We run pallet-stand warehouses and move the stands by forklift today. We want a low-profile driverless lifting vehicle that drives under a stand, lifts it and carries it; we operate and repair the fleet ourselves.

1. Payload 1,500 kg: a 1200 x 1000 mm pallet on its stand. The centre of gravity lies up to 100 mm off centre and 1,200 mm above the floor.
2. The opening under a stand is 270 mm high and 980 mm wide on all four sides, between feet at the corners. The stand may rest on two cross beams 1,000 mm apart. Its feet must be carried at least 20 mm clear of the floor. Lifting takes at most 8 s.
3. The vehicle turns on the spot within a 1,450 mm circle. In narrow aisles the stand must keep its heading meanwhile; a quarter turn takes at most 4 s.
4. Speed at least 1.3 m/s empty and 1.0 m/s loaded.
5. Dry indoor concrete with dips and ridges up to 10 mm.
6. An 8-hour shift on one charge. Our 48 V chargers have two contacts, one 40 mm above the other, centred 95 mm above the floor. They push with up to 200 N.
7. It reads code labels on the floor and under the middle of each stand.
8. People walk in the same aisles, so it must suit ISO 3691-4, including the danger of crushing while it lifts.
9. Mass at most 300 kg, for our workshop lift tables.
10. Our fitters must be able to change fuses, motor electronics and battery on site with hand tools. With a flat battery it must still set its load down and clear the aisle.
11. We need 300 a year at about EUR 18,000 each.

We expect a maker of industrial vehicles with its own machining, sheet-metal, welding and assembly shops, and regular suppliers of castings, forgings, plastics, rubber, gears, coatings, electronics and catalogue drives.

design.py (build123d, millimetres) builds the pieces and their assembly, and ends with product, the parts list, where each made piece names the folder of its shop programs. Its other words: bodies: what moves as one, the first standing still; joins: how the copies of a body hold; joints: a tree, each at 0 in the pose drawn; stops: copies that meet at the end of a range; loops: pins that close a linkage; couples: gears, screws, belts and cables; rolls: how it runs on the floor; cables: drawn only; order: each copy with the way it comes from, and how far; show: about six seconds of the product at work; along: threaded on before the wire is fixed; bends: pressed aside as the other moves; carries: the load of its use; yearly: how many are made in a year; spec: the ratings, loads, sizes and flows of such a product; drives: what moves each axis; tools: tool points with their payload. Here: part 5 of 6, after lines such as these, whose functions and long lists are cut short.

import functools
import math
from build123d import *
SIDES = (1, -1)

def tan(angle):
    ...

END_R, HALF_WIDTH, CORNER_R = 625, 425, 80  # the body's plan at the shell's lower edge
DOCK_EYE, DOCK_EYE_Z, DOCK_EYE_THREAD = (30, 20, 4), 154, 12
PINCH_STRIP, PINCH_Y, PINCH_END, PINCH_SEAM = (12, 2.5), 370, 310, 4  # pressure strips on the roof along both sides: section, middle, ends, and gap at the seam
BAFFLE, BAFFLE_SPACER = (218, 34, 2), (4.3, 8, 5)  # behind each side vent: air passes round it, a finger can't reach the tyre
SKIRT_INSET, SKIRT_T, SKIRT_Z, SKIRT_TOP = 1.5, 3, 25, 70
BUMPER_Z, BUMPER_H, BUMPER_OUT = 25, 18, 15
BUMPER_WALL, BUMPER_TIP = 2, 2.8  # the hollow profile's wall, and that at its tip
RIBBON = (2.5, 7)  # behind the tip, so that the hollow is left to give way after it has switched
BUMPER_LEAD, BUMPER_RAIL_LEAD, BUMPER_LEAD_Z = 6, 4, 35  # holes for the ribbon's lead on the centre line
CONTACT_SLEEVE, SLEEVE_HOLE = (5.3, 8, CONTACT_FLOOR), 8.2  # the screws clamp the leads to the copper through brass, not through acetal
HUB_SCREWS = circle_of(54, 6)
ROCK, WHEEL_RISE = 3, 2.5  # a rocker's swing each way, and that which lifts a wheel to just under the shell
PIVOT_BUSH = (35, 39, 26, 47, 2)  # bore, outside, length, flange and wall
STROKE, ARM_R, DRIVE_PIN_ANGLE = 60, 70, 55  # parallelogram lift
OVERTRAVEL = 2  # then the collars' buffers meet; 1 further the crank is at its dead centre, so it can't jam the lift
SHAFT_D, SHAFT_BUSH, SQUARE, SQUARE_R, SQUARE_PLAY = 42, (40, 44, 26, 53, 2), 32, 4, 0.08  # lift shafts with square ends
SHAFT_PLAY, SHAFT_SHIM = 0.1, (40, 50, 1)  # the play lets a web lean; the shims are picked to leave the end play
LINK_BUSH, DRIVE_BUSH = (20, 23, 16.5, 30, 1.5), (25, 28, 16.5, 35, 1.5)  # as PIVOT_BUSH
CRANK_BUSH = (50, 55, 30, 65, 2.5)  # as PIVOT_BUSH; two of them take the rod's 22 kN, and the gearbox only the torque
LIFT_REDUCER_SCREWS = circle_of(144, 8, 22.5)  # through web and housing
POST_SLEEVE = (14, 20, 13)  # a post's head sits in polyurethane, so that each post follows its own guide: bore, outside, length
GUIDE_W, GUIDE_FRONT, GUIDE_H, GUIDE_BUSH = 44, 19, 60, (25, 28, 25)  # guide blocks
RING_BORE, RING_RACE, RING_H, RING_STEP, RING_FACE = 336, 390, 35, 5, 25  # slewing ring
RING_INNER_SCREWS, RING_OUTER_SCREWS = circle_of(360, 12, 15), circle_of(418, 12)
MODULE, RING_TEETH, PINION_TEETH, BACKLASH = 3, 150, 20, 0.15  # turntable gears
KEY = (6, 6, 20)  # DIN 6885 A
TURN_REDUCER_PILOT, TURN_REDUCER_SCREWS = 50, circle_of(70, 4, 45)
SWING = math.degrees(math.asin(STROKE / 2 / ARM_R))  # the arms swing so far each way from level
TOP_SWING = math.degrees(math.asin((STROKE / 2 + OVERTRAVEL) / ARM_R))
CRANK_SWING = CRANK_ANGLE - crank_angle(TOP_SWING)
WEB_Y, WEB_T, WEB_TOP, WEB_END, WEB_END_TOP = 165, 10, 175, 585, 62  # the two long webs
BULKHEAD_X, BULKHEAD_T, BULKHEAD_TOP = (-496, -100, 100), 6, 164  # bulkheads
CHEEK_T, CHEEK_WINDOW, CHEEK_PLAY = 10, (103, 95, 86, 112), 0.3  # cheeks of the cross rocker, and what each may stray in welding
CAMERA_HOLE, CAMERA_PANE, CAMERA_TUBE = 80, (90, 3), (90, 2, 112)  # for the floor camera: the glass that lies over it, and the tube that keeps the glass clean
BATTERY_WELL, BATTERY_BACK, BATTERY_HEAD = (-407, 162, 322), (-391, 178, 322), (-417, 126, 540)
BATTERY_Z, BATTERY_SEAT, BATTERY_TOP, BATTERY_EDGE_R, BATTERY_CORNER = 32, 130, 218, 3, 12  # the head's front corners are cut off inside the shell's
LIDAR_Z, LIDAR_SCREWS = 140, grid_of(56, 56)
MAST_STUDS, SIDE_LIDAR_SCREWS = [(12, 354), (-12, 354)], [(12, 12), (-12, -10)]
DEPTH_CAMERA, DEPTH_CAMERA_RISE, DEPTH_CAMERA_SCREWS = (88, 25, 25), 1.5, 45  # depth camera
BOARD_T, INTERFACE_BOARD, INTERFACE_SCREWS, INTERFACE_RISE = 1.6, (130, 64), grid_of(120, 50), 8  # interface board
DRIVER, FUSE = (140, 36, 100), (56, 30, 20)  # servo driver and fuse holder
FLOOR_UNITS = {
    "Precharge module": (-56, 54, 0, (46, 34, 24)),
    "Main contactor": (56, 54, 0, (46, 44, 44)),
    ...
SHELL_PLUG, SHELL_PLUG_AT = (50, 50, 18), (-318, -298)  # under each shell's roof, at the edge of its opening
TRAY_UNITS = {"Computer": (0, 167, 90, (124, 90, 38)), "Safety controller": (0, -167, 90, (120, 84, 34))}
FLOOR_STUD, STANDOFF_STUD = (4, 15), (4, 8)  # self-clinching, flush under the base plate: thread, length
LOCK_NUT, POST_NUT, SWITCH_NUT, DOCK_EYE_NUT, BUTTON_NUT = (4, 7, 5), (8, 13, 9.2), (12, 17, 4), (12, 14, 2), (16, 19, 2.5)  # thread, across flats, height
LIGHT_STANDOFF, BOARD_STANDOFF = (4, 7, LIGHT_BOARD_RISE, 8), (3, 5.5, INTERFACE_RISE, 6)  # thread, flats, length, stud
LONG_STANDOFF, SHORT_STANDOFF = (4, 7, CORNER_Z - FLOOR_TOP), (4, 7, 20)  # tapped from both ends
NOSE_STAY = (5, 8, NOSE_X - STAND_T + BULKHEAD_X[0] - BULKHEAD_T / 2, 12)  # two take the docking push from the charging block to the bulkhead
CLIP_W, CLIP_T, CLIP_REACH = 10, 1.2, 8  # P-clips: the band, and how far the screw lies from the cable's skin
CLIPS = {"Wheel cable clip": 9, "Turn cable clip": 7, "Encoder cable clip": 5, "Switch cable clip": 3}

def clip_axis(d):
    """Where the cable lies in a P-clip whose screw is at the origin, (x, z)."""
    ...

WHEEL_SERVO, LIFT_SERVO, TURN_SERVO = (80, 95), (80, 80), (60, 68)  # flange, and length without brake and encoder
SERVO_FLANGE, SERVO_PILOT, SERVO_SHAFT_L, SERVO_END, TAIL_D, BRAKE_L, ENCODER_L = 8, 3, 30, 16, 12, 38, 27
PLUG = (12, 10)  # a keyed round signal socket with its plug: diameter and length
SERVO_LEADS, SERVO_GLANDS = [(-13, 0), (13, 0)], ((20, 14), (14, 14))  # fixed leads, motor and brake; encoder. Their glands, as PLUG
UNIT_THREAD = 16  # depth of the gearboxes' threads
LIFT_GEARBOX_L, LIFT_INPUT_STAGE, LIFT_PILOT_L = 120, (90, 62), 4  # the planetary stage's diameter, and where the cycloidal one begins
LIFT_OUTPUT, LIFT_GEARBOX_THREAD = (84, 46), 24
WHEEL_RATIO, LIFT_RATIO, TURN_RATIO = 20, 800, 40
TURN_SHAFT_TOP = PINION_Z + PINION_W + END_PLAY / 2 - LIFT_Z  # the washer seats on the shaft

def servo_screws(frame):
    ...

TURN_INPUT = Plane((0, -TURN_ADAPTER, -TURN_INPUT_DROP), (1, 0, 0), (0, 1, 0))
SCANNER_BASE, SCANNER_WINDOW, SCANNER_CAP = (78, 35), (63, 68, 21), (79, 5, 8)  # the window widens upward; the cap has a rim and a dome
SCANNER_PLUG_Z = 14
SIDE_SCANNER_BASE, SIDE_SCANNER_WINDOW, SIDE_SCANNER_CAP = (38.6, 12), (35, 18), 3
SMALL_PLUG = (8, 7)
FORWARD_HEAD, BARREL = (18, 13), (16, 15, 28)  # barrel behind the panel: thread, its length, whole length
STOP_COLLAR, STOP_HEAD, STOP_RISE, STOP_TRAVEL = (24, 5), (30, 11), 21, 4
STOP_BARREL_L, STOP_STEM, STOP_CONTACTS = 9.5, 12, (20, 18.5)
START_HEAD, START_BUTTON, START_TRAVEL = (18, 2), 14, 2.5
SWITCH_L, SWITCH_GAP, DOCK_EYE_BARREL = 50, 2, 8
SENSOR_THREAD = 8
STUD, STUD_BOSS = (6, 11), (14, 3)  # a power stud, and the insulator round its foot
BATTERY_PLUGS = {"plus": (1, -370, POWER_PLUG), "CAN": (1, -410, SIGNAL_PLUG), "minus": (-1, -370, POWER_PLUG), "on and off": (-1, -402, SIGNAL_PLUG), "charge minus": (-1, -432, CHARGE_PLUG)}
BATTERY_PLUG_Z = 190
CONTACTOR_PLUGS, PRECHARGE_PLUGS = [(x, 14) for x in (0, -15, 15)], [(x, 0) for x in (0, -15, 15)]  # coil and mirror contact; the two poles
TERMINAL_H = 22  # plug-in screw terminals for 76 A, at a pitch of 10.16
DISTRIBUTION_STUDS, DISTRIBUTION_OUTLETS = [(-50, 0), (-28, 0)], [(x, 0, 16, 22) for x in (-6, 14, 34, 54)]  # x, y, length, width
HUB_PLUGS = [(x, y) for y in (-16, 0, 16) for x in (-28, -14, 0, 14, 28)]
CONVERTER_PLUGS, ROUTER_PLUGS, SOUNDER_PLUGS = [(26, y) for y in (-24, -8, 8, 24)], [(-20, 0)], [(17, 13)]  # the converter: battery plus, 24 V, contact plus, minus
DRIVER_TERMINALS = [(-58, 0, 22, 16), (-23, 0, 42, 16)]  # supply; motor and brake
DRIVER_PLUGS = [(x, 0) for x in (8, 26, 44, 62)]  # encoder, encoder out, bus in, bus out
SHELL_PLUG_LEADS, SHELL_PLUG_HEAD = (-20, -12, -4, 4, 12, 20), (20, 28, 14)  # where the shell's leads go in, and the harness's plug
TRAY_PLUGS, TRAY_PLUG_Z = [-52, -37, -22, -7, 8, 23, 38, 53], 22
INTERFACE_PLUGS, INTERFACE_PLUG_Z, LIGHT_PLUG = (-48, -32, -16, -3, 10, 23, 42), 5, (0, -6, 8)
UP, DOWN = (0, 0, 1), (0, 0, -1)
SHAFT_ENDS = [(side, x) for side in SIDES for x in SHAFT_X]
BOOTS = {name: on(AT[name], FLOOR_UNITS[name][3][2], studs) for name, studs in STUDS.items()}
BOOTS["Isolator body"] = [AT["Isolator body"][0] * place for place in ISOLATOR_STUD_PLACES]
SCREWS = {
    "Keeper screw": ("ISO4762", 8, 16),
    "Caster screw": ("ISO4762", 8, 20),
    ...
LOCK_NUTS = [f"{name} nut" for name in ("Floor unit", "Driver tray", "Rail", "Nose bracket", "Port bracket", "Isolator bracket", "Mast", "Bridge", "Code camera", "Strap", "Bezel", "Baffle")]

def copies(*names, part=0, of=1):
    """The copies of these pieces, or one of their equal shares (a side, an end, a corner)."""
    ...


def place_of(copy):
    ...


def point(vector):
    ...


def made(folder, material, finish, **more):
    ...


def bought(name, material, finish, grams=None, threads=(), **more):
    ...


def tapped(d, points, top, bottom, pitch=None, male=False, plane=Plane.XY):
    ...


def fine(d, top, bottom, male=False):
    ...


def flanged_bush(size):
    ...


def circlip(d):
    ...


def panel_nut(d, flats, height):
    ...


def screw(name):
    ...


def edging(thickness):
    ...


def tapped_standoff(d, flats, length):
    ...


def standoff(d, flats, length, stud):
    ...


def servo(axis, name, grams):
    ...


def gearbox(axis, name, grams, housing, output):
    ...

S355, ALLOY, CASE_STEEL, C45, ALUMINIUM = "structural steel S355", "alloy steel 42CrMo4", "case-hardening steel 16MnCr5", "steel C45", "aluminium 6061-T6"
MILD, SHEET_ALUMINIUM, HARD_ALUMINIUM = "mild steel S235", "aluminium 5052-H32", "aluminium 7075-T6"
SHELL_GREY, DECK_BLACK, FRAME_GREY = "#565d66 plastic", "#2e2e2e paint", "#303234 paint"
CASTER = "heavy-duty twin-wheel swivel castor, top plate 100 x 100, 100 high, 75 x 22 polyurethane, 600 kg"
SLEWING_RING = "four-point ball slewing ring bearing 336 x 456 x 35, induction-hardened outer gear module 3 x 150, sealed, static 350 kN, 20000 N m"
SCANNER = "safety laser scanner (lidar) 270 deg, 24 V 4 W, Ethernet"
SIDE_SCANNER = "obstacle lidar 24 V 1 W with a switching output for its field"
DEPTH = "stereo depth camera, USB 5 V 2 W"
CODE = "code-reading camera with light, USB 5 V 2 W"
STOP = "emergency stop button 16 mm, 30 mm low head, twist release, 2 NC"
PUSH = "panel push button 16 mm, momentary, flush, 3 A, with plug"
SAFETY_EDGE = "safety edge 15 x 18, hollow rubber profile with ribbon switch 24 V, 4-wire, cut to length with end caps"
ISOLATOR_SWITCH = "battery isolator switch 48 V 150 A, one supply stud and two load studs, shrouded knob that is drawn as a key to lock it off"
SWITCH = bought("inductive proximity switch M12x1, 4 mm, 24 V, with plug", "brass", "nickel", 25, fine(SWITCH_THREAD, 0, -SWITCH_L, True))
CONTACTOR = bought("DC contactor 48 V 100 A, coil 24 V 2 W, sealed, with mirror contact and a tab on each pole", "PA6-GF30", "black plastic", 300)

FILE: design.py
HUB = bought("sensor hub 24 V 3 W with USB, Ethernet and safe inputs", "aluminium", "dark grey paint", 180)
BARREL_THREAD = fine(BARREL[0], 0, -BARREL[1], True)

PIECES = {
    "Front shell": made("front_shell", "ABS", SHELL_GREY),
    "Rear shell": made("rear_shell", "ABS", SHELL_GREY),
    "Button cup": made("button_cup", "ABS", SHELL_GREY),
    "Side bezel": made("side_bezel", ALUMINIUM, "#a9adb0 anodised aluminium"),
    "End bezel": made("end_bezel", ALUMINIUM, "#a9adb0 anodised aluminium"),
    "Seam plate": made("seam_plate", MILD, "zinc steel"),
    "Front skirt": made("front_skirt", MILD, FRAME_GREY),
    "Rear skirt": made("rear_skirt", MILD, FRAME_GREY),
    "Side skirt": made("side_skirt", MILD, FRAME_GREY),
    "Cover rail": made("cover_rail", MILD, FRAME_GREY),
    "Left corner lens": made("left_corner_lens", "PC", "#00f5b4 plastic"),
    "Right corner lens": made("right_corner_lens", "PC", "#00f5b4 plastic"),
    "Charging block": made("charging_block", "acetal (POM)", "#0f8a2e plastic"),
    "Charging contact": made("charging_contact", "copper", "#f0c4b0 copper"),
    "Deck": made("deck", ALUMINIUM, DECK_BLACK),
    "Deck carrier": made("deck_carrier", "high-strength structural steel S690QL", DECK_BLACK),
    **{name: made(name.lower().replace(" ", "_"), S355, FRAME_GREY) for name in (
        "Base plate", "Right web", "Left web", "Bulkhead", "Cheek", "Outrigger", "Rocker axle", "Axle arm", "Stub axle", "Side rocker", "Cross rocker", "Caster pad", "Pivot boss",
        "Lift frame", "Side rib", "Cross rib", "Lift lug")},
    **{name: made(name.lower().replace(" ", "_"), S355, "zinc steel") for name in ("Keeper plate", "Bearing block", "Coupling rod", "Lift link", "Drive rod")},
    **{name: made(name.lower().replace(" ", "_"), ALLOY, "blackened steel") for name in ("Cross pin", "Lift shaft", "Lift arm", "Drive arm", "Crank", "Guide post")},
    **{name: made(name.lower().replace(" ", "_"), MILD, "black paint") for name in (
        "Nose bracket", "Port bracket", "Scanner mast", "Isolator bracket", "Vent baffle", "Right corner bracket", "Left corner bracket")},
    "Camera bridge": made("camera_bridge", SHEET_ALUMINIUM, "black paint"),
    "Camera tube": made("camera_tube", ALUMINIUM, "#202020 anodised aluminium"),
    "Axle end cap": made("end_cap", S355, "zinc steel"),
    "Shaft end cap": made("shaft_end_cap", C45, "zinc steel"),
    **{name: made("link_pin", CASE_STEEL, "ground steel") for name in ("Arm pin", "Coupling pin")},
    "Lug pin": made("lug_pin", CASE_STEEL, "ground steel"),
    "Drive pin": made("drive_pin", CASE_STEEL, "ground steel"),
    "Pinion": made("pinion", CASE_STEEL, "blackened steel"),
    "Pinion guard": made("pinion_guard", MILD, FRAME_GREY),
    "Wheel hub": made("wheel_hub", HARD_ALUMINIUM, "#202020 anodised aluminium"),
    "Tyre": made("tyre", "TPU", "#2a2a2a plastic"),
    "Guide block": made("guide_block", ALUMINIUM, "aluminium"),
    "Crank housing": made("crank_housing", ALUMINIUM, "aluminium"),
    "Driver tray": made("driver_tray", ALUMINIUM, "aluminium"),
    "Top tray": made("top_tray", ALUMINIUM, "aluminium"),
    "Stop pad": made("stop_pad", "rubber NBR", "black rubber"),
    "Tail buffer": made("tail_buffer", "rubber NBR", "black rubber"),
    "Buffer ring": made("buffer_ring", "rubber NBR", "black rubber"),
    "Collar buffer": made("collar_buffer", "rubber NBR", "black rubber"),
    "Interface board": made("interface_board", "FR4", "green plastic"),
    "Light board": made("light_board", "FR4", "green plastic"),
    **servo("Wheel", "servo motor 48 V 1.2 kW, 3.2 N m, 3600 rpm, 80 flange, with 24 V brake 4 N m, safety encoder and fixed leads", (2200, 850, 750, 150)),
    **servo("Lift", "servo motor 48 V 750 W, 2.4 N m, 3000 rpm, 80 flange, with 24 V brake 3.2 N m, absolute encoder and fixed leads", (1800, 680, 750, 150)),
    **servo("Turn", "servo motor 48 V 400 W, 1.27 N m, 3000 rpm, 60 flange, with 24 V brake 1.5 N m, absolute encoder and fixed leads", (850, 350, 400, 100)),
    **gearbox("Wheel", f"planetary wheel gearbox {WHEEL_RATIO}:1, 160 N m, sealed, taper roller output bearings 12 kN", (2700, 190, 1030),
              tapped(6, servo_screws(WHEEL_SERVO[0]), 0, UNIT_THREAD), tapped(8, HUB_SCREWS, 0, -UNIT_THREAD - 2)),
    **gearbox("Lift", f"cycloidal gearbox {LIFT_RATIO}:1 with planetary input stage, 700 N m at 4 rpm, 1030 N m peak, sealed, square socket ISO 5211", (6900, 240, 1600),
              tapped(6, servo_screws(LIFT_SERVO[0]), 0, UNIT_THREAD) + tapped(8, LIFT_REDUCER_SCREWS, LIFT_GEARBOX_L, LIFT_GEARBOX_L - LIFT_GEARBOX_THREAD), ()),
    **gearbox("Turn", f"right-angle planetary gearbox {TURN_RATIO}:1, 50 N m, sealed", (1700, 120, 550),
              tapped(5, servo_screws(TURN_SERVO[0]), 0, UNIT_THREAD, plane=TURN_INPUT) + tapped(5, TURN_REDUCER_SCREWS, 0, -UNIT_THREAD), tapped(8, [(0, 0)], TURN_SHAFT_TOP, TURN_SHAFT_TOP - UNIT_THREAD)),
    "Caster plate": bought(CASTER, "steel", "zinc steel", 720),
    "Caster fork": bought(CASTER, "steel", "zinc steel", 860),
    "Caster wheels": bought(CASTER, "steel, polyurethane tread", "#2a2a2a plastic", 900),
    "Slewing ring inner": bought(SLEWING_RING, "bearing steel", "blackened steel", 7000),
    "Slewing ring gear": bought(SLEWING_RING, "bearing steel", "blackened steel", 8800, tapped(8, RING_OUTER_SCREWS, RING_H, RING_H - UNIT_THREAD - 2)),
    "Pivot bush": flanged_bush(PIVOT_BUSH),
    "Shaft bush": flanged_bush(SHAFT_BUSH),
    "Crank bush": flanged_bush(CRANK_BUSH),
    "Crank circlip": circlip(CRANK_BUSH[0]),
    "Shaft shim": bought("shim ring {} x {} x {}, steel, DIN 988".format(*SHAFT_SHIM), "spring steel", "bright steel"),
    "Post sleeve": bought("polyurethane bush {} x {} x {}, 90 Shore A".format(*POST_SLEEVE), "polyurethane rubber", "#c8a030 rubber"),
    **{f"{pin} pin bush": flanged_bush(LINK_BUSH) for pin in ("Arm", "Lug", "Coupling")},
    **{f"{pin} pin bush": flanged_bush(DRIVE_BUSH) for pin in ("Drive", "Crank")},
    **{f"{pin} pin circlip": circlip(LINK_BUSH[0]) for pin in ("Arm", "Lug", "Coupling")},
    "Drive pin circlip": circlip(DRIVE_BUSH[0]),
    "Guide bush": bought("wrapped composite bush {} x {} x {}".format(*GUIDE_BUSH), "mild steel strip with sintered bronze and PTFE lining", "tin-plated steel"),
    "Pinion key": bought("parallel key DIN6885 A {} x {} x {}, steel C45".format(*KEY), C45, "bright steel"),
    **{name: bought("large or penny washer ISO7093 M8, 24 x 2, zinc steel", "mild steel", "zinc steel") for name in ("Pinion washer", "Post washer")},
    "Crank pin washer": bought("large or penny washer M8, 30 x 1.5, zinc steel", "mild steel", "zinc steel"),
    "Strap washer": bought("large or penny washer ISO7093 M4, 12 x 1, zinc steel", "mild steel", "zinc steel"),
    "Contact washer": {"bought": "ISO7089 M5"},
    "Contact sleeve": bought("plain brass spacer, bore {:g}, outside {:g}, {:g} long".format(*CONTACT_SLEEVE), "brass", "brass"),
    **{name: screw(name) for name in SCREWS},
    **{name: {"bought": "ISO10511 M4"} for name in LOCK_NUTS},
    "Post nut": {"bought": "ISO7040 M8"},
    "Baffle spacer": bought("aluminium round spacer M4 x {2:g}, plain, outside {1:g}".format(*BAFFLE_SPACER), "aluminium", "aluminium"),
    "Floor stud": {"bought": "STUD M{}x{}".format(*FLOOR_STUD)},
    "Standoff stud": {"bought": "STUD M{}x{}".format(*STANDOFF_STUD)},
    **{name: bought(f"nylon P-clip {d} mm, {CLIP_W} wide, M4, black", "PA6", "black plastic", flexible=True) for name, d in CLIPS.items()},
    "Bulkhead edging": edging(BULKHEAD_T),
    "Cheek edging": edging(CHEEK_T),
    **{name: edging(WEB_T) for name in ("Arch edging", "Round edging")},
    "Lift switch nut": panel_nut(*SWITCH_NUT),
    "Home switch nut": panel_nut(*SWITCH_NUT),
    "Docking sensor nut": panel_nut(*DOCK_EYE_NUT),
    "Port nut": panel_nut(*BUTTON_NUT),
    "Button nut": panel_nut(*BUTTON_NUT),
    **{name: tapped_standoff(*LONG_STANDOFF) for name in ("Corner standoff", "Long clip standoff")},
    "Short clip standoff": tapped_standoff(*SHORT_STANDOFF),
    "Light standoff": standoff(*LIGHT_STANDOFF),
    "Board standoff": standoff(*BOARD_STANDOFF),
    "Nose stay": standoff(*NOSE_STAY),
    "Camera pane": bought("toughened glass disc {} x {}".format(*CAMERA_PANE), "glass", "clear"),
    "Lift proximity switch": SWITCH,
    "Home proximity switch": SWITCH,
    "Laser scanner base": bought(SCANNER, "aluminium", "#161616 paint", 300, tapped(5, LIDAR_SCREWS, 0, SENSOR_THREAD)),
    "Laser scanner window": bought(SCANNER, "PC", "#202020 plastic", 60),
    "Laser scanner cap": bought(SCANNER, "PC", "#2a2a2a plastic", 30),
    "Side scanner base": bought(SIDE_SCANNER, "ABS", "#8c8c8c plastic", 25, tapped(3, SIDE_LIDAR_SCREWS, 0, SENSOR_THREAD)),
    "Side scanner window": bought(SIDE_SCANNER, "PC", "#0a4f8c plastic", 18),
    "Side scanner cap": bought(SIDE_SCANNER, "PC", "#161616 plastic", 4),
    "Depth camera": bought(DEPTH, "aluminium", "aluminium", 70, tapped(3, [(0, way * DEPTH_CAMERA_SCREWS / 2) for way in SIDES], -DEPTH_CAMERA[2], SENSOR_THREAD - DEPTH_CAMERA[2])),
    "Depth camera window": bought(DEPTH, "glass", "#303030 plastic", 3),
    "Code camera": bought(CODE, "aluminium", "black paint", 60),
    "Code camera head": bought(CODE, "aluminium", "#b04a2a paint", 15),
    "Forward camera": bought("barrel camera M16, USB 5 V 1 W", "aluminium", "#2a2a2a paint", 25, BARREL_THREAD),
    "Docking sensor": bought("infrared docking sensor 24 V, M12 barrel", "PC", "#8c8c8c plastic", 8, fine(DOCK_EYE_THREAD, 0, -DOCK_EYE_BARREL, True)),
    "Emergency stop body": bought(STOP, "PA6", "#d8b010 plastic", 5, fine(BARREL[0], 0, -STOP_BARREL_L, True)),
    "Emergency stop head": bought(STOP, "PA6", "#d0262e plastic", 6),
    "Emergency stop contacts": bought(STOP, "PA6", "grey plastic", 5),
    **{name: bought(PUSH, "stainless steel 304", "#c8c8c8 paint", 14, BARREL_THREAD) for name in ("Start button body", "Brake release body")},
    **{name: bought(PUSH, "stainless steel 304", "#c8c8c8 paint", 2) for name in ("Start button", "Brake release button")},
    "Bumper": bought(SAFETY_EDGE, "rubber EPDM", "#262626 rubber"),
    "Ribbon switch": bought(SAFETY_EDGE, "conductive rubber", "yellow rubber", 35),
    **{f"{end} pinch strip": bought("flat safety ribbon switch {} x {}, 24 V, 4-wire, self-adhesive, cut to length".format(*PINCH_STRIP), "conductive rubber", "black rubber") for end in ("Front", "Rear")},
    "Lead grommet": bought(f"push-in rubber cable grommet for a {BUMPER_LEAD} mm hole and a 3 mm lead", "rubber EPDM", "black rubber"),
    "Bumper rail": bought("T-rail 11 x 3.5 for a safety edge, aluminium, supplied bent and countersunk", "aluminium", "aluminium"),
    "Antistatic strap": bought("antistatic strap 20 x 3, conductive rubber", "rubber", "black rubber", 5),
    "Battery": bought("LiFePO4 battery 48 V 40 Ah, built to its bay, with BMS protection, cut-off contactor, fuse, thermistors and CAN", "steel case", "#24486e paint", 18000),
    "Isolator body": bought(ISOLATOR_SWITCH, "PA6-GF30", "black plastic", 280),
    "Isolator knob": bought(ISOLATOR_SWITCH, "PA6-GF30", "#d0262e plastic", 20),
    "Main fuse": bought("bolt-down fuse 58 V 100 A in its holder", "PA6-GF30", "black plastic", 110),
    "Charge fuse": bought("bolt-down fuse 58 V 40 A in its holder", "PA6-GF30", "black plastic", 110),
    "Main contactor": CONTACTOR,
    "Precharge module": bought("precharge module 48 V: relay with coil 24 V 1 W, fuse and resistor 22 ohm 25 W", "aluminium", "dark grey paint", 90),
    "Terminal boot": bought("insulating boot for a stud terminal M6", "rubber EPDM", "black rubber"),
    "Shell connector": bought("20-pole connector 24 V 5 A, socket on an adhesive base with its latching plug", "PA6-GF30", "grey plastic", 35),
    "Charge contactor": CONTACTOR,
    "Distribution block": bought("distribution block 48 V 150 A with four fused outlets on plug-in screw terminals 76 A", "PA6-GF30", "grey plastic", 300),
    "Front hub": HUB,
    "Rear hub": HUB,
    "Converter": bought("DC-DC converter 48 V to 24 V 10 A, two inputs decoupled by diodes", "aluminium", "aluminium", 320),
    "Router": bought("dual-band Wi-Fi router 24 V 5 W with two antennas", "aluminium", "dark grey paint", 220),
    "Sounder": bought("warning sounder 24 V 3 W", "ABS", "black plastic", 70),
    "Servo driver": bought("servo driver 48 V, 30 A, 90 A peak, plug-in screw terminals 76 A, CAN, safe torque off, brake and encoder outputs", "aluminium", "#3a3f46 paint", 600),
    "Computer": bought("fanless navigation computer 24 V 30 W with inertial unit", "aluminium", "dark grey paint", 750),
    "Safety controller": bought("two-channel safety controller 24 V 5 W with speed monitor for two encoders", "PC", "yellow plastic", 350),
}

# ---------------------------------------------------------------- the product: what moves, and what holds it

SIDE_NAMES = ("right", "left")
SHAFT_NAMES = ("front", "rear")
CASTER_NAMES = [f"{end} {side}" for end in SHAFT_NAMES for side in SIDE_NAMES]
LINK_NAMES = [f"{side} {end}" for side in SIDE_NAMES for end in SHAFT_NAMES]
CASTER_PARTS = ("Caster pad", "Caster plate", "Caster screw")
X_AXIS, Y_AXIS, Z_AXIS, ARM_AXIS = [1, 0, 0], [0, 1, 0], [0, 0, 1], [0, -1, 0]
WEBS, ARMS = copies("Right web", "Left web"), ["Lift arm-1", "Drive arm-1", "Lift arm-2", "Lift arm-3"]


def motor_case(axis):
    return [f"{axis} motor {part}" for part in ("stator", "brake", "encoder", "screw")] + [f"{axis} gearbox housing"]


def at(copy):
    return point(place_of(copy).position)


def hinge(name, on_body, where, axis, swing=None, **more):
    return {"name": name, "type": "hinge", "on": on_body, "moves": name, "at": at(where), "axis": axis, **({"range": point(swing)} if swing else {}), **more}


def paired(first, second, kind):
    """Joins each copy of the first list to its share of the second."""
    return [[a, second[k * len(second) // len(first)], kind] for k, a in enumerate(first)]


BODIES = {
    "frame": ["Base plate-1"],
    "cross rocker": copies("Cross rocker") + copies("Pivot boss", "Pivot bush", part=2, of=3) + copies(*CASTER_PARTS, part=1, of=2),
    "crank": copies("Crank", "Crank circlip", "Crank pin washer", "Crank pin screw", "Lift gearbox output"),
    "lift rotor": copies("Lift motor rotor", "Lift gearbox input"),
    "drive rod": copies("Drive rod", "Drive pin bush", "Crank pin bush"),
    "lift": copies("Lift frame", "Side rib", "Cross rib", "Lift lug", "Pinion guard", "Lug pin", "Lug pin circlip", "Guide post", "Collar buffer", "Post sleeve", "Post washer", "Post nut",
                   "Slewing ring inner", "Slewing ring screw", *motor_case("Turn"), "Turn gearbox screw", "Home proximity switch", "Home switch nut"),
    "turntable": copies("Slewing ring gear", "Deck carrier", "Carrier screw", "Deck", "Deck screw"),
    "pinion": copies("Pinion", "Pinion key", "Pinion washer", "Pinion screw", "Turn gearbox output"),
    "turn rotor": copies("Turn motor rotor", "Turn gearbox input"),
    "isolator": copies("Isolator knob"),
}
JOINTS = [
    {"name": "lift", "type": "slide", "on": "frame", "moves": "lift", "at": at("Lift frame-1"), "axis": Z_AXIS, "range": [0, STROKE + OVERTRAVEL]},
    hinge("turntable", "lift", "Slewing ring gear-1", Z_AXIS),
    hinge("pinion", "lift", "Pinion-1", Z_AXIS),
    hinge("turn rotor", "lift", "Turn motor rotor-1", Y_AXIS),
    hinge("crank", "frame", "Crank-1", Y_AXIS, (0, CRANK_SWING)),
    hinge("lift rotor", "frame", "Lift motor rotor-1", Y_AXIS),
    hinge("cross rocker", "frame", "Pivot boss-3", X_AXIS, (-ROCK, ROCK), holds_by="load"),  # the rockers swing freely; the floor under their wheels sets them
    hinge("isolator", "frame", "Isolator knob-1", ARM_AXIS, (0, 90)),
]
LOOPS = [{"between": ["drive rod", "crank"], "at": at("Crank pin bush-1"), "axis": Y_AXIS}]
COUPLES = [
    {"follows": "pinion", "drive": "turntable", "ratio": -RING_TEETH / PINION_TEETH, "between": ["Pinion-1", "Slewing ring gear-1"]},
    {"follows": "turn rotor", "drive": "pinion", "ratio": TURN_RATIO, "between": ["Turn gearbox input-1", "Turn gearbox output-1"], "unit": True},
    {"follows": "lift rotor", "drive": "crank", "ratio": LIFT_RATIO, "between": ["Lift gearbox input-1", "Lift gearbox output-1"], "unit": True},
]
STOPS = [
    {"joint": "lift", "at": 0, "between": ["Lift frame-1", "Buffer ring-1"]},
    {"joint": "lift", "at": STROKE + OVERTRAVEL, "between": ["Collar buffer-1", "Guide block-1"]},
    {"joint": "cross rocker", "at": -ROCK, "between": ["Cross rocker-1", "Stop pad-3"]},
    {"joint": "cross rocker", "at": ROCK, "between": ["Cross rocker-1", "Stop pad-4"]},
]
DRIVES = [
    # The lift's force is what its gearbox gives in mid-stroke, where it is least; its speed is the mean over a stroke of 6 s.
    {"joint": "lift", "by": ["Lift motor stator-1", "Lift motor rotor-1"], "rated": 18000, "peak": 30000, "speed": 10, "brake": True},
    {"joint": "turntable", "by": ["Turn motor stator-1", "Turn motor rotor-1"], "rated": 300, "peak": 600, "speed": 60, "brake": True},
]
for k, end in enumerate(SHAFT_NAMES):
    ends = [c for side in (0, 2) for c in copies("Shaft shim", "Shaft end cap", "Shaft end screw", "Arm pin", "Arm pin circlip", "Coupling pin", "Coupling pin circlip", part=side + k, of=4)]
    BODIES[f"{end} shaft"] = [f"Lift shaft-{k + 1}", *ARMS[k::2], *ends] + copies("Drive pin", "Drive pin circlip") * k
    JOINTS.append(hinge(f"{end} shaft", "frame", f"Lift shaft-{k + 1}", ARM_AXIS, (0, SWING + TOP_SWING)))
JOINTS.append(hinge("drive rod", "rear shaft", "Drive pin bush-1", Y_AXIS))
for k, side in enumerate(SIDE_NAMES):
    n, half = k + 1, {"part": k, "of": 2}
    BODIES[f"{side} rocker"] = (copies("Side rocker", *motor_case("Wheel"), "Wheel gearbox screw", **half) + copies("Pivot boss", "Pivot bush", part=k, of=3) + copies(*CASTER_PARTS, part=k, of=4))
    BODIES[f"{side} wheel"] = copies("Wheel hub", "Tyre", "Wheel screw", "Wheel gearbox output", **half)
    BODIES[f"{side} wheel rotor"] = copies("Wheel motor rotor", "Wheel gearbox input", **half)
    BODIES[f"{side} coupling rod"] = copies("Coupling rod", "Coupling pin bush", **half)
    JOINTS += [
        hinge(f"{side} rocker", "frame", f"Pivot boss-{n}", Y_AXIS, (-WHEEL_RISE, ROCK), holds_by="load"),
        hinge(f"{side} wheel", f"{side} rocker", f"Wheel hub-{n}", ARM_AXIS),
        hinge(f"{side} wheel rotor", f"{side} rocker", f"Wheel motor rotor-{n}", ARM_AXIS),
        hinge(f"{side} coupling rod", "front shaft", f"Coupling pin bush-{2 * k + 1}", Y_AXIS),
    ]
    LOOPS.append({"between": [f"{side} coupling rod", "rear shaft"], "at": at(f"Coupling pin bush-{2 * n}"), "axis": Y_AXIS})
    COUPLES.append({"follows": f"{side} wheel rotor", "drive": f"{side} wheel", "ratio": WHEEL_RATIO, "between": [f"Wheel gearbox input-{n}", f"Wheel gearbox output-{n}"], "unit": True})
    STOPS += [{"joint": f"{side} rocker", "at": swing, "between": [f"Side rocker-{n}", f"{pad}-{n}"]} for swing, pad in ((ROCK, "Tail buffer"), (-WHEEL_RISE, "Stop pad"))]
    # The speed, 1.5 m/s, is the motor's rated 3600 rpm through 20:1; the rated torque holds up to it. With the deck raised the robot keeps to 1.2 m/s.
    DRIVES.append({"joint": f"{side} wheel", "by": [f"Wheel motor stator-{n}", f"Wheel motor rotor-{n}"], "rated": 60, "peak": 130, "speed": 1080, "brake": True})
for k, link in enumerate(LINK_NAMES):
    BODIES[f"{link} link"] = copies("Lift link", "Arm pin bush", "Lug pin bush", part=k, of=4)
    JOINTS.append(hinge(f"{link} link", f"{SHAFT_NAMES[k % 2]} shaft", f"Arm pin bush-{k + 1}", Y_AXIS))
    LOOPS.append({"between": [f"{link} link", "lift"], "at": at(f"Lug pin bush-{k + 1}"), "axis": Y_AXIS})
for k, caster in enumerate(CASTER_NAMES):
    BODIES[f"{caster} swivel"], BODIES[f"{caster} caster"] = [f"Caster fork-{k + 1}"], [f"Caster wheels-{k + 1}"]
    JOINTS.append(hinge(f"{caster} swivel", f"{SIDE_NAMES[k]} rocker" if k < 2 else "cross rocker", f"Caster fork-{k + 1}", Z_AXIS))
    JOINTS.append(hinge(f"{caster} caster", f"{caster} swivel", f"Caster wheels-{k + 1}", ARM_AXIS))
for button, travel in (("Emergency stop head", STOP_TRAVEL), ("Start button", START_TRAVEL), ("Brake release button", START_TRAVEL)):
    for end, copy in zip(SHAFT_NAMES, copies(button)):
        name = f"{end} {button.lower()}"
        BODIES[name] = [copy]
        JOINTS.append({"name": name, "type": "slide", "on": "frame", "moves": name, "at": at(copy), "axis": point(-place_of(copy).z_axis.direction), "range": [0, travel]})

JOINS = [
    *paired(WEBS + copies("Bulkhead", "Cheek", "Outrigger", "Front skirt", "Rear skirt"), ["Base plate-1"], "weld"),
    *[[plate, side, "weld"] for plate in copies("Bulkhead", "Cheek") for side in WEBS],
    *paired(copies("Outrigger"), WEBS, "weld"),
    *paired(WEBS + copies("Axle arm"), copies("Rocker axle"), "weld"),
    *paired(copies("Stub axle"), copies("Axle arm"), "weld"),
    *paired(copies("Side skirt"), copies("Cover rail"), "weld"),
    *paired(copies("Pivot boss"), copies("Side rocker", "Cross rocker"), "weld"),
    *paired(copies("Caster pad"), copies("Side rocker", "Cross rocker", "Cross rocker"), "weld"),
    *paired(copies("Side rib", "Cross rib", "Lift lug", "Pinion guard"), copies("Lift frame"), "weld"),
    *paired(copies("Tyre"), copies("Wheel hub"), "overmould"),
    *paired(copies("Floor stud", "Standoff stud"), ["Base plate-1"], "press"),  # clinched: the plate flows into ribs and a groove under the head
    *paired(copies("Pivot bush"), copies("Pivot boss"), "press"),  # wrapped bushes come oversize; they are drawn as pressed in
    *paired(copies("Shaft bush"), copies("Bearing block"), "press"),
    *paired(copies("Crank bush"), copies("Crank housing"), "press"),
    *paired(copies("Post sleeve"), copies("Lift frame"), "press"),
    *paired(copies("Terminal boot"), [f"{name}-1" for name, boots in BOOTS.items() for _ in boots], "press"),
    *paired(copies("Guide bush"), copies("Guide block"), "press"),
    *paired(copies("Arm pin bush"), copies("Lift link"), "press"),
    *paired(copies("Lug pin bush"), copies("Lift link"), "press"),
    *paired(copies("Coupling pin bush"), copies("Coupling rod"), "press"),
    *paired(copies("Drive pin bush", "Crank pin bush"), copies("Drive rod"), "press"),
    *paired(copies("Arm pin"), ARMS, "press"),
    *paired(copies("Coupling pin"), ARMS, "press"),
    *paired(copies("Lug pin"), copies("Lift lug"), "press"),
    ["Drive pin-1", "Drive arm-1", "press"],
    *paired(copies("Stop pad"), copies("Outrigger") + WEBS, "glue"),
    *paired(copies("Tail buffer"), copies("Outrigger"), "glue"),
    *paired(copies("Bulkhead edging"), copies("Bulkhead"), "glue"),
    *paired(copies("Cheek edging"), copies("Cheek"), "glue"),
    *paired(copies("Arch edging", "Round edging"), [*WEBS, "Left web-1"], "glue"),
    *paired(copies("Buffer ring"), copies("Guide block"), "glue"),
    *paired(copies("Collar buffer"), copies("Guide post"), "glue"),
    ["Camera pane-1", "Base plate-1", "glue"],
    ["Camera tube-1", "Camera pane-1", "glue"],
    *paired(copies("Front pinch strip", "Rear pinch strip"), copies("Front shell", "Rear shell"), "glue"),
    *paired(copies("Bumper"), copies("Bumper rail"), "snap"),
    *paired(copies("Lead grommet"), copies("Front skirt", "Rear skirt"), "press"),
    *[join for name in ("Button cup", "Left corner lens", "Right corner lens", "Shell connector") for join in paired(copies(name), copies("Front shell", "Rear shell"), "glue")],
]

# ---------------------------------------------------------------- the product: order of assembly


def put(parts, way=UP, travel=260):
    return [{"put": list(parts), "from": point(way), "travel": travel}]


def by_path(parts, *path):
    return [{"put": list(parts), "path": [point(move) for move in path]}]


def axial(parts, travel=40, way=1):
    """Each copy comes along its own axis, like a screw."""
    ways = {}
    for part in parts:
        ways.setdefault(tuple(point(place_of(part).z_axis.direction * way)), []).append(part)
    return [step for direction, alike in ways.items() for step in put(alike, direction, travel)]


def group(name, first, *steps):
    return [{"group": name, "steps": [{"put": list(first)}, *[step for some in steps for step in some]]}]


def motor_steps(axis, travel=50, **share):
    motor = copies(*[f"{axis} motor {part}" for part in ("stator", "rotor", "brake", "encoder")], **share)
    return axial(motor, travel, -1) + axial(copies(f"{axis} motor screw", **share), 40)


def gearbox_parts(axis, **share):
    return copies(*[f"{axis} gearbox {part}" for part in ("housing", "input", "output")], **share)


def fittings(*units):
    """The nuts of these electric units on the base plate, and the boots on their studs."""
    owners = {"Floor unit nut": [name for name in FLOOR_UNITS for _ in SIDES], "Terminal boot": [name for name, boots in BOOTS.items() for _ in boots]}
    nuts, boots = ([copy for copy, owner in zip(copies(name), owners[name]) if owner in units] for name in owners)
    return axial(nuts) + axial(boots, 25)


def caster_steps(k):
    share = {"part": k, "of": 4}
    return put(copies("Caster plate", "Caster fork", "Caster wheels", **share), DOWN, 120) + axial(copies("Caster screw", **share), 100)


FUSES = ("Main fuse", "Charge fuse")
INNER_UNITS = [name for name in FLOOR_UNITS if name not in FUSES]
# Frame, rockers, lift frame and side skirts are welded and coated before they are fitted out; the studs go in first, and are masked.
# The welding jig holds the two stub axles in line; the lift's seats and lands are cut in the welded frame. The harness is laid before the shells go on.
ORDER = [{"put": ["Base plate-1"]}] + put(copies("Floor stud", "Standoff stud"), DOWN, 30)
ORDER += put(WEBS) + put(["Rocker axle-1"], Y_AXIS, 700)
for k, side in enumerate(SIDES):
    ORDER += group(f"{SIDE_NAMES[k]} stub", [f"Axle arm-{k + 1}"], axial([f"Stub axle-{k + 1}"])) + by_path([f"@{SIDE_NAMES[k]} stub"], (0, side * 30, 0), (0, 0, 200))
ORDER += put(copies("Bulkhead", "Cheek", "Outrigger")) + put(["Front skirt-1"]) + put(["Rear skirt-1"])
ORDER += put(["Stop pad-1", "Tail buffer-1"], Y_AXIS, 60) + put(["Stop pad-2", "Tail buffer-2"], ARM_AXIS, 60) + put(copies("Stop pad")[2:])
ORDER += put(copies("Bulkhead edging", "Cheek edging"), X_AXIS, 25) + put(copies("Arch edging", "Round edging"), ARM_AXIS, 25)
ORDER += axial(copies("Lead grommet"), 8) + put(copies("Camera pane")) + put(copies(*INNER_UNITS)) + fittings(*INNER_UNITS) + put(copies("Camera tube"))
ORDER += put(copies("Antistatic strap"), DOWN, 40) + axial(copies("Strap washer")) + axial(copies("Strap screw")) + axial(copies("Strap nut"))
ORDER += put(copies("Long clip standoff", "Short clip standoff")) + put(copies("Wheel cable clip", "Turn cable clip", "Switch cable clip")) + put(copies("Encoder cable clip")) + put(copies("Clip screw"))
ORDER += group("code cameras", ["Camera bridge-1"], put(copies("Code camera", "Code camera head", part=0, of=2)), put(copies("Code camera", "Code camera head", part=1, of=2), DOWN),
               axial(copies("Code camera screw")), axial(copies("Code camera nut")))
ORDER += put(["@code cameras"]) + axial(copies("Bridge screw"))
ORDER += [step for nut in copies("Bridge nut") for step in by_path([nut], place_of(nut).z_axis.direction * 15, (0, place_of(nut).position.Y / 4, 0), (0, 0, 150))]
for k in range(4):
    share = {"part": k, "of": 4}
    top, bottom = copies("Guide bush", **share)
    ORDER += group(f"post {k + 1}", copies("Guide post", **share), put(copies("Collar buffer", **share)))
    ORDER += group(f"guide {k + 1}", copies("Guide block", **share), put([top]), put([bottom], DOWN), put(copies("Buffer ring", **share)), put([f"@post {k + 1}"], DOWN))
    ORDER += put([f"@guide {k + 1}"]) + axial(copies("Guide screw", **share))
ORDER += axial(copies("Lift proximity switch"), 55, -1) + axial(copies("Lift switch nut"), 45)
ORDER += by_path(copies("Lift shaft"), (0, 0, 6.5), (0, 700, 0))
for k, (side, _) in enumerate(SHAFT_ENDS):
    share = {"part": k, "of": 4}
    ORDER += group(f"bearing {k + 1}", copies("Bearing block", **share), axial(copies("Shaft bush", **share)))
    ORDER += by_path([f"@bearing {k + 1}"], (0, side * 75, 0), (0, 0, 200)) + by_path(copies("Bearing block screw", **share), (0, side * 85, 0), (0, 0, 200))
ORDER += group("lift drive", ["Crank housing-1"], axial(copies("Crank bush")), axial(["Crank-1"], 130), axial(["Crank circlip-1"], 50, -1), axial(gearbox_parts("Lift"), 50, -1))
ORDER += by_path(["@lift drive"], (0, -55, 0), (0, 0, 200)) + by_path(copies("Lift gearbox screw"), (0, 140, 0), (0, 0, 200))
ORDER += motor_steps("Lift", 300) + axial(copies("Shaft shim"), 25)  # the motor comes through the left web
for k, side in enumerate(SIDES):
    half, name = {"part": k, "of": 2}, SIDE_NAMES[k]
    arms, drive = ARMS[2 * k : 2 * k + 2], side > 0
    ORDER += group(f"{name} rod", copies("Coupling rod", **half), axial(copies("Coupling pin bush", **half)))
    ORDER += group("drive rod", ["Drive rod-1"], axial(copies("Drive pin bush", "Crank pin bush"))) * drive
    for j, arm in enumerate(arms):
        ORDER += group(f"{LINK_NAMES[2 * k + j]} arm", [arm], axial(copies("Arm pin", "Coupling pin", part=2 * k + j, of=4)))
    ORDER += group(f"{name} linkage", [f"@{name} rod"], *[put([f"@{link} arm"], (0, side, 0), 60) for link in LINK_NAMES[2 * k : 2 * k + 2]], axial(copies("Coupling pin circlip", **half)),
                   (put(["@drive rod"], X_AXIS, 80) + axial(["Drive pin-1"], 60, -1) + axial(["Drive pin circlip-1"])) * drive)
    ORDER += by_path([f"@{name} linkage"], (0, side * 21, 0), (0, 0, 200)) + axial(copies("Shaft end cap", **half)) + axial(copies("Shaft end screw", **half))
ORDER += axial(["Crank pin washer-1"]) + axial(["Crank pin screw-1"])
ORDER += group("turn drive", gearbox_parts("Turn"), motor_steps("Turn"), axial(["Pinion key-1"]))
ORDER += group("lift frame", ["Lift frame-1"], put(copies("Lift lug"), DOWN), put(copies("Side rib", "Cross rib"), DOWN), put(["Pinion guard-1"]), axial(copies("Lug pin")), put(["@turn drive"], DOWN), axial(copies("Turn gearbox screw")),
               put(["Pinion-1"]), put(["Pinion washer-1"]), put(["Pinion screw-1"]), put(copies("Slewing ring inner", "Slewing ring gear")),
               put(copies("Slewing ring screw")), put(["Home proximity switch-1"]), axial(copies("Home switch nut"), 60))
ORDER += put(["@lift frame"]) + put(copies("Post sleeve")) + put(copies("Post washer")) + put(copies("Post nut"))
for k, (side, _) in enumerate(SHAFT_ENDS):
    share, name = {"part": k, "of": 4}, f"{LINK_NAMES[k]} link"
    ORDER += group(name, copies("Lift link", **share), axial(copies("Arm pin bush", "Lug pin bush", **share)))
    ORDER += by_path([f"@{name}"], (0, side * 23, 0), (0, 0, 250)) + axial(copies("Arm pin circlip", "Lug pin circlip", **share), 20)
ORDER += by_path(["Charge fuse-1"], (0, 0, 13), (-14, 8, 0), (0, 0, 200)) + put(["Main fuse-1"]) + fittings(*FUSES)
for k, side in enumerate(SIDES):
    half, name, out = {"part": k, "of": 2}, SIDE_NAMES[k], (0, side, 0)
    ORDER += group(f"{name} wheel", copies("Wheel hub", **half), [{"put": copies("Tyre", **half), "in_place": "poured"}])  # injected round the hub in its mould
    ORDER += group(f"{name} rocker", copies("Side rocker", **half), put([f"Pivot boss-{k + 1}"], out, 80), put([f"Caster pad-{k + 1}"], DOWN), axial(copies("Pivot bush", part=k, of=3)),
                   axial(gearbox_parts("Wheel", **half), 100, -1), axial(copies("Wheel gearbox screw", **half)), motor_steps("Wheel", **half))
    ORDER += by_path([f"@{name} rocker"], (0, side * 61, 0), (0, 0, 8), (0, side * 260, 0)) + axial(copies("Axle end cap", **half)) + axial(copies("Axle end screw", **half))
    ORDER += put([f"@{name} wheel"], out, 100) + axial(copies("Wheel screw", **half)) + caster_steps(k)
ORDER += group("cross rocker", ["Cross rocker-1"], put(["Pivot boss-3"], X_AXIS, 80), put(copies("Caster pad")[2:], DOWN), axial(copies("Pivot bush", part=2, of=3)))
ORDER += put(["@cross rocker"]) + put(["Cross pin-1"], X_AXIS, 250) + put(["Keeper plate-1"]) + axial(copies("Keeper screw")) + caster_steps(2) + caster_steps(3)
ORDER += put(copies("Driver tray")) + axial(copies("Driver tray nut")) + put(copies("Servo driver")) + axial(copies("Driver screw"))
ORDER += put(["Top tray-1"]) + axial(copies("Top tray screw")) + put(copies(*TRAY_UNITS)) + axial(copies("Tray unit screw"))
ORDER += axial(copies("Board standoff")) + put(["Interface board-1"]) + axial(copies("Board screw"))
ORDER += group("charging block", ["Charging block-1"], axial(copies("Charging contact")), axial(copies("Contact sleeve"), 40, -1), axial(copies("Contact washer")), axial(copies("Contact screw")))
for k, end in enumerate(SHAFT_NAMES):
    half = {"part": k, "of": 2}
    ORDER += group(f"{end} nose", copies("Nose bracket", **half), axial(copies("Levelling screw", **half)), put(copies("Laser scanner base", "Laser scanner window", "Laser scanner cap", **half)),
                   axial(copies("Scanner screw", **half)), (put(["@charging block"], (-1, 0, 0), 60) + axial(copies("Nose stay"))) * (k == 0))
    ORDER += put([f"@{end} nose"]) + axial(copies("Nose bracket nut", **half))
ORDER += axial(copies("Stay screw")) + put(["Battery-1"]) + axial(copies("Battery screw"))
ORDER += put(["Isolator bracket-1"]) + axial(copies("Isolator bracket nut")) + axial(copies("Isolator body", "Isolator knob"), 80) + axial(copies("Isolator screw")) + fittings("Isolator body")
ORDER += put(copies("Port bracket")) + axial(copies("Port bracket nut"))
ORDER += axial(["Forward camera-1"], 60) + axial(copies("Brake release body", "Brake release button"), 60) + axial(copies("Port nut"))
for k, side in enumerate(SIDE_NAMES):
    half = {"part": k, "of": 2}
    ORDER += group(f"{side} skirt", copies("Cover rail", **half), axial(copies("Side skirt", **half))) + put([f"@{side} skirt"]) + axial(copies("Rail nut", **half))
    ORDER += group(f"{side} mast", copies("Scanner mast", **half), put(copies("Side scanner base", "Side scanner window", "Side scanner cap", **half)), axial(copies("Side scanner screw", **half)))
    ORDER += put([f"@{side} mast"]) + axial(copies("Mast nut", **half))
ORDER += axial(copies("Corner standoff"), 60)
for k in range(4):
    share = {"part": k, "of": 4}
    ORDER += group(f"corner {k + 1}", [f"{SIDE_NAMES[k % 2].title()} corner bracket-{k // 2 + 1}"], axial(copies("Depth camera", "Depth camera window", **share)), axial(copies("Depth camera screw", **share)))
    ORDER += put([f"@corner {k + 1}"])
ORDER += axial(copies("Light standoff")) + put(copies("Light board")) + axial(copies("Light board screw"))
for k, end in enumerate(SHAFT_NAMES):
    half = {"part": k, "of": 2}
    ORDER += put(copies("Bumper rail", **half), (2 * k - 1, 0, 0), 350) + axial(copies("Bumper screw", **half)) + put(copies("Bumper", "Ribbon switch", **half), (2 * k - 1, 0, 0), 350)
    bonded = copies("Button cup", "Left corner lens", "Right corner lens", **half)
    bezels = copies("End bezel", **half) + copies("Side bezel") * (k == 0)
    baffles = axial(copies("Baffle screw")) + axial(copies("Baffle spacer")) + axial(copies("Vent baffle")) + axial(copies("Baffle nut"))
    extras = baffles + axial(["Docking sensor-1"]) + axial(["Docking sensor nut-1"]) if k == 0 else axial(copies("Seam plate"), 30, -1) + axial(copies("Seam screw")[2:])
    ORDER += group(f"{end} shell", [f"{end.title()} shell-1"], axial(bonded + copies("Shell connector", **half), 40, -1), axial(copies("Emergency stop body", "Emergency stop head", **half)),
                   axial(copies("Start button body", "Start button", **half)), axial(copies("Button nut", **half)), axial(copies("Emergency stop contacts", **half), 40, -1),
                   axial(bezels), axial(copies("Bezel screw", **half)), axial(copies("Bezel nut", **half)), put(copies(f"{end.title()} pinch strip")), extras)
# Each shell is wired on the bench up to its connector, which is plugged through the top opening once the shell is down.
# For service the lift is raised, the deck turned crosswise, the isolator locked off and a stand set under each end of the carrier; each shell then lifts 45 and comes off endwise, which bares plugs and fuses.
# The battery is lifted out once the deck's plate is off too; the carrier stays on its ring.
ORDER += put(["@rear shell"]) + by_path(["@front shell"], (-6, 0, 0), (0, 0, 260))
ORDER += axial(copies("Seam screw")[:2]) + axial(copies("Shell screw")) + axial(copies("Notch screw"), 20)
ORDER += put(["Deck carrier-1"]) + axial(copies("Carrier screw")) + put(["Deck-1"]) + axial(copies("Deck screw"))

# ---------------------------------------------------------------- the product: wiring
#
# On and off: a long press on the contact end's start button switches the battery's own contactor. The isolator in the right side cuts the battery's only plus lead
#   by hand, and is locked off for work in the lift.
# 48 V drives: battery > isolator > 100 A fuse > main contactor > distribution block, fused for each > four servo drivers. The precharge module fills the drivers
#   through 22 ohm for 1 s before the contactor closes, and the contactor's mirror contact tells the safety controller that it has opened.
#   The wheel drivers are set to 30 A and 66 A at peak, the turntable's to 10 A and 20 A, the lift's to 9 A and 13 A (650 and 1000 N m at its gearbox).
#   Each motor's two fixed leads, motor with brake and encoder, end at its driver; a bus cable from the safety controller brings CAN, safe torque off and 24 V
#   for the driver's logic and the brake, so the brakes can be opened without 48 V.
# 48 V charge, 30 A: isolator > 40 A fuse > charge contactor > upper contact; lower contact > battery. The contactor closes when the docking sensor sees the charger.
# 24 V, 10 A: either side of the charge contactor > converter > interface board, which fuses it for the computer (2 A, fuse 3 A) and for the safety controller
#   with the brakes, the two hubs and what hangs on them (4 A, fuse 5 A), reads the three proximity switches and joins the CAN bus.
# Rescue: with a flat battery a hand-held 48 V pack on the contacts wakes the 24 V. While the brake release button is held, the wheel brakes open and the charge
#   contactor closes: contacts > charge contactor > 40 A fuse > isolator's load side > 100 A fuse > main contactor > drivers. The start button then lowers the load.
# 5 V, from the USB sockets of the computer and the hubs: cameras.
# Protective stop: when a scanner's field is entered the drivers brake the robot by its motors, and it goes on by itself once the field is clear. The safety
#   controller reads both wheels' encoders, picks the fields by speed and watches the ramp.
# Lift and turntable move only while the fields of both end scanners and of both side scanners, which fill the wedges between them, are clear. The side scanners
#   are not safety-rated, so the pinch strips on the roof guard the gap under the deck: on two channels they stop lift and turntable, and the deck rises again.
# Emergency stop: both stop buttons and both safety edges reach the safety controller on two channels through the hubs. The motors brake at once (stop category 1);
#   at standstill, or as soon as the ramp is missed, safe torque off and the main contactor drop and the brakes close. A start button resets it.
#   The brake release acts only while stopped.
# The leads are tied to each other and to the frame or shell, and end in plugs or, on studs and screws, in ring terminals; ties and terminals are left out

BEND = 3.5  # radius of a cable's bends, in diameters
RED, BLACK, ORANGE, GREEN, GREY = "red rubber", "black rubber", "orange rubber", "green rubber", "grey rubber"


def socket(copy, x=0, y=0, z=0, way=UP):
    """Where a lead leaves a copy, and which way, from the piece's own coordinates."""
    plane = Plane(place_of(copy))
    start = plane.from_local_coords((x, y, z))
    return start, plane.from_local_coords(Vector(x, y, z) + Vector(way)) - start


def floor_socket(name, at_xy, rise):
    return socket(f"{name}-1", *at_xy, FLOOR_UNITS[name][3][2] + rise)


def stud(name, k):
    return BOOTS[name][k].position + Vector(UP) * STUD[1], Vector(UP)


def small_socket(name, plugs, k):
    return floor_socket(name, plugs[k], SMALL_PLUG[1])


def hub_socket(end, k):
    return small_socket(f"{end} hub", HUB_PLUGS, k)


def outlet(k):
    return floor_socket("Distribution block", DISTRIBUTION_OUTLETS[k][:2], TERMINAL_H)


def converter_socket(k):
    return floor_socket("Converter", CONVERTER_PLUGS[k], PLUG[1])


def shell_socket(n, k):
    """Where a shell's own leads enter its connector."""
    return socket(f"Shell connector-{n}", -SHELL_PLUG[0] / 2, SHELL_PLUG_LEADS[k], -SHELL_PLUG[2] / 2, (-1, 0, 0))


def shell_plug(n, k):
    return socket(f"Shell connector-{n}", SHELL_PLUG[0] / 2 + SHELL_PLUG_HEAD[0], SHELL_PLUG_LEADS[2 + k], -SHELL_PLUG[2] / 2, X_AXIS)


def tray_socket(name, k):
    return socket(f"{name}-1", TRAY_PLUGS[k], TRAY_UNITS[name][3][1] / 2 + SMALL_PLUG[1], TRAY_PLUG_Z, Y_AXIS)


def board_socket(k):
    return socket("Interface board-1", INTERFACE_PLUGS[k], INTERFACE_BOARD[1] / 2, INTERFACE_PLUG_Z, Y_AXIS)


def battery_socket(name):
    side, x, size = BATTERY_PLUGS[name]
    return socket("Battery-1", x, side * (BATTERY_HEAD[2] / 2 + size[1]), BATTERY_PLUG_Z - BATTERY_SEAT, (0, side, 0))


def driver_terminal(n, k):
    return socket(f"Servo driver-{n}", *DRIVER_TERMINALS[k][:2], DRIVER[2] + TERMINAL_H)


def driver_socket(n, k):
    return socket(f"Servo driver-{n}", *DRIVER_PLUGS[k], DRIVER[2] + PLUG[1])


def motor_lead(copy, k):
    return socket(copy, *SERVO_LEADS[k], -ENCODER_L - SERVO_GLANDS[k][1], DOWN)


def tail(copy, length):
    return socket(copy, z=-length, way=DOWN)


def side_scanner_socket(n):
    return socket(f"Side scanner base-{n}", 0, -SIDE_SCANNER_BASE[0] / 2 - SMALL_PLUG[1], SIDE_SCANNER_BASE[1] / 2, ARM_AXIS)


def in_clip(name, n, way):
    x, z = clip_axis(CLIPS[name])
    return socket(f"{name}-{n}", x, 0, z)[0], Vector(way)


def end_sockets(n):
    """The sensors, lights and buttons at one end of the robot."""
    cameras = [socket(f"Depth camera-{2 * n - k}", -DEPTH_CAMERA[1] / 2 - SMALL_PLUG[1], 0, 8 - DEPTH_CAMERA[2], (-1, 0, 0)) for k in (1, 0)]
    return {
        "scanner": socket(f"Laser scanner base-{n}", 0, SCANNER_BASE[0] / 2 + PLUG[1], SCANNER_PLUG_Z, Y_AXIS),
        "first camera": cameras[0],
        "second camera": cameras[1],
        "first light": socket(f"Light board-{2 * n - 1}", *LIGHT_PLUG),
        "second light": socket(f"Light board-{2 * n}", *LIGHT_PLUG),
        "stop": tail(f"Emergency stop contacts-{n}", STOP_BARREL_L + STOP_CONTACTS[1]),
        "start": socket(f"Start button body-{n}", 0, BARREL[0] / 4, -BARREL[2], DOWN),
        "on and off": socket(f"Start button body-{n}", 0, -BARREL[0] / 4, -BARREL[2], DOWN),
        "bumper": socket(f"Ribbon switch-{n}", SKIRT_INSET - END_R - BUMPER_OUT + BUMPER_TIP + RIBBON[0], 0, BUMPER_LEAD_Z, X_AXIS),
    }


def lead(d, finish, start, runs, end, body="frame", clip=None):
    """A cable from socket to socket. Each word of runs takes it along one axis to that coordinate, a bare letter to the
    end's own. Up to ~ it goes with the moving body; there it hangs free to its clip, and the rest lies in the frame."""
    radius = BEND * d
    corners, goal = [(body, start[0] + start[1] * radius)], end[0] + end[1] * radius
    through, way = [(body, start[0], start[1])], start[1]
    for word in runs.split():
        if word == "~":
            body = "frame"
            corners += [(body, clip[0] - clip[1] * (radius + CLIP_W / 2)), (body, clip[0])]
        else:
            k, here = "XYZ".index(word[0]), list(corners[-1][1])
            here[k] = float(word[1:]) if word[1:] else tuple(goal)[k]
            corners.append((body, Vector(*here)))
    for (body, corner), (_, after) in zip(corners, corners[1:] + [(body, end[0])]):
        onward = (after - corner).normalized()
        if (onward - way).length > 0.01:
            setback = radius * tan(way.get_angle(onward) / 2)
            through += [(body, corner - way * setback, way), (body, corner + onward * setback, onward)]
        elif clip and corner == clip[0]:
            through.append((body, corner, way))
        way = onward
    through.append((body, end[0], way))
    apart = [p for p, before in zip(through, [None] + through) if not before or (p[1] - before[1]).length > 0.5]
    return {"d": d, "finish": finish, "through": [[body, point(where), point(way)] for body, where, way in apart]}


FRONT, REAR = end_sockets(1), end_sockets(2)
LEADS = [
    # Drive power.
    (8, RED, battery_socket("plus"), "Y", stud("Isolator body", 0)),
    (8, RED, stud("Isolator body", 2), "Z190 Y", stud("Main fuse", 0)),
    (8, RED, stud("Main fuse", 1), "Z134 X-70 Z42 Y110 X Z142 Y", stud("Main contactor", 0)),
    (8, RED, stud("Main contactor", 1), "Z154 X Y", stud("Distribution block", 1)),
    (8, BLACK, battery_socket("minus"), "X-310 Y-275 Z126 X-120 Y-185 X Y", stud("Distribution block", 0)),
    (8, BLACK, outlet(0), "Z162 X70 Y55 Z106 Y Z X", driver_terminal(1, 0)),
    (8, BLACK, outlet(1), "Z126 X80 Y80 Z62 Y295 Z130 Y355 Z X Y", driver_terminal(2, 0)),
    (8, BLACK, outlet(2), "Z126 Y-195 X90 Y-340 Z194 X Y", driver_terminal(3, 0)),
    (8, BLACK, outlet(3), "Z114 X140 Y-135 X80 Y-265 Z190 Y X", driver_terminal(4, 0)),
    (3, RED, small_socket("Main contactor", CONTACTOR_PLUGS, 1), "Z98 Y90 X Y", small_socket("Precharge module", PRECHARGE_PLUGS, 2)),
    (3, RED, small_socket("Main contactor", CONTACTOR_PLUGS, 2), "Z98 Y95 X Y", small_socket("Precharge module", PRECHARGE_PLUGS, 1)),
    # Motors with their brakes, and encoders.
    (9, ORANGE, motor_lead("Wheel motor encoder-1", 0), "~ Y Z194 X", driver_terminal(2, 1), "right rocker", in_clip("Wheel cable clip", 1, Y_AXIS)),
    (5, GREEN, motor_lead("Wheel motor encoder-1", 1), "~ Y X150 Z Y335 X275 Y X", driver_socket(2, 0), "right rocker", in_clip("Encoder cable clip", 1, Y_AXIS)),
    (9, ORANGE, motor_lead("Wheel motor encoder-2", 0), "~ Y Z194 X", driver_terminal(3, 1), "left rocker", in_clip("Wheel cable clip", 2, ARM_AXIS)),
    (5, GREEN, motor_lead("Wheel motor encoder-2", 1), "~ Y-185 Z170 X275 Y X", driver_socket(3, 0), "left rocker", in_clip("Encoder cable clip", 2, ARM_AXIS)),
    (8, ORANGE, motor_lead("Lift motor encoder-1", 0), "Y-260 Z Y X", driver_terminal(4, 1)),
    (5, GREEN, motor_lead("Lift motor encoder-1", 1), "Y Z166 X", driver_socket(4, 0)),
    (7, ORANGE, motor_lead("Turn motor encoder-1", 0), "Z38 ~ Y75 X-170 Z122 Y140 X-65 Y270 Z194 X Y", driver_terminal(1, 1), "lift", in_clip("Turn cable clip", 1, Y_AXIS)),
    (5, GREEN, motor_lead("Turn motor encoder-1", 1), "Z54 Y-95 X-195 ~ Y65 X-170 Y120 Z122 X80 Y275 Z166 X Y", driver_socket(1, 0), "lift", in_clip("Encoder cable clip", 3, Y_AXIS)),
    (4, GREEN, driver_socket(2, 1), "Z162 Y210 X320 Z Y-125 X355 Y", tray_socket("Safety controller", 3)),
    (4, GREEN, driver_socket(3, 1), "Z162 Y X285 Z", tray_socket("Safety controller", 1)),
    # Charging.
    (5, RED, stud("Isolator body", 1), "Z182 Y X", stud("Charge fuse", 1)),
    (5, RED, stud("Charge fuse", 0), "Z90 X-350 Y185 X-570 Y35 Z126 X Y", stud("Charge contactor", 0)),
    (5, RED, socket("Contact screw-1", z=5), "X Y", stud("Charge contactor", 1)),
    (5, BLACK, socket("Contact screw-2", z=5), "X-570 Z110 Y-45 Z150 Y-180 X-485 Y-275 X Y Z", battery_socket("charge minus")),
    # 24 V, CAN and safe torque off.
    (5, RED, small_socket("Charge contactor", CONTACTOR_PLUGS, 1), "Z108 Y-60 X Y", converter_socket(0)),
    (5, RED, socket("Contact screw-3", z=5), "Z78 X Y-55 Z114 Y", converter_socket(2)),
    (5, BLACK, socket("Contact screw-4", z=5), "X-570 Y50 X-510 Z110 X Y", converter_socket(3)),
    (5, BLACK, converter_socket(1), "Z110 Y50 Z146 Y170 X-490 Y280 X-60 Z202 X265 Z154 Y210 X350 Z Y", board_socket(0)),
    (5, GREY, board_socket(1), "X Z158 Y Z", tray_socket("Safety controller", 7)),
    (4, GREY, board_socket(2), "X355 Z162 X325 Z210 Y230 X280 Y280 X-65 Z158 X Y Z", battery_socket("CAN")),
    (5, GREY, board_socket(6), "X375 Z158 Y5 X330 Z Y", tray_socket("Computer", 0)),
    (4, GREY, tray_socket("Safety controller", 0), "X Y-290 Z166 Y", driver_socket(4, 2)),
    (4, GREY, driver_socket(4, 3), "Y X320 Z194 X", driver_socket(3, 2)),
    (4, GREY, driver_socket(3, 3), "Z178 X320 Y-180 X370 Y200 X Y", driver_socket(2, 2)),
    (4, GREY, driver_socket(2, 3), "X320 Y X", driver_socket(1, 2)),
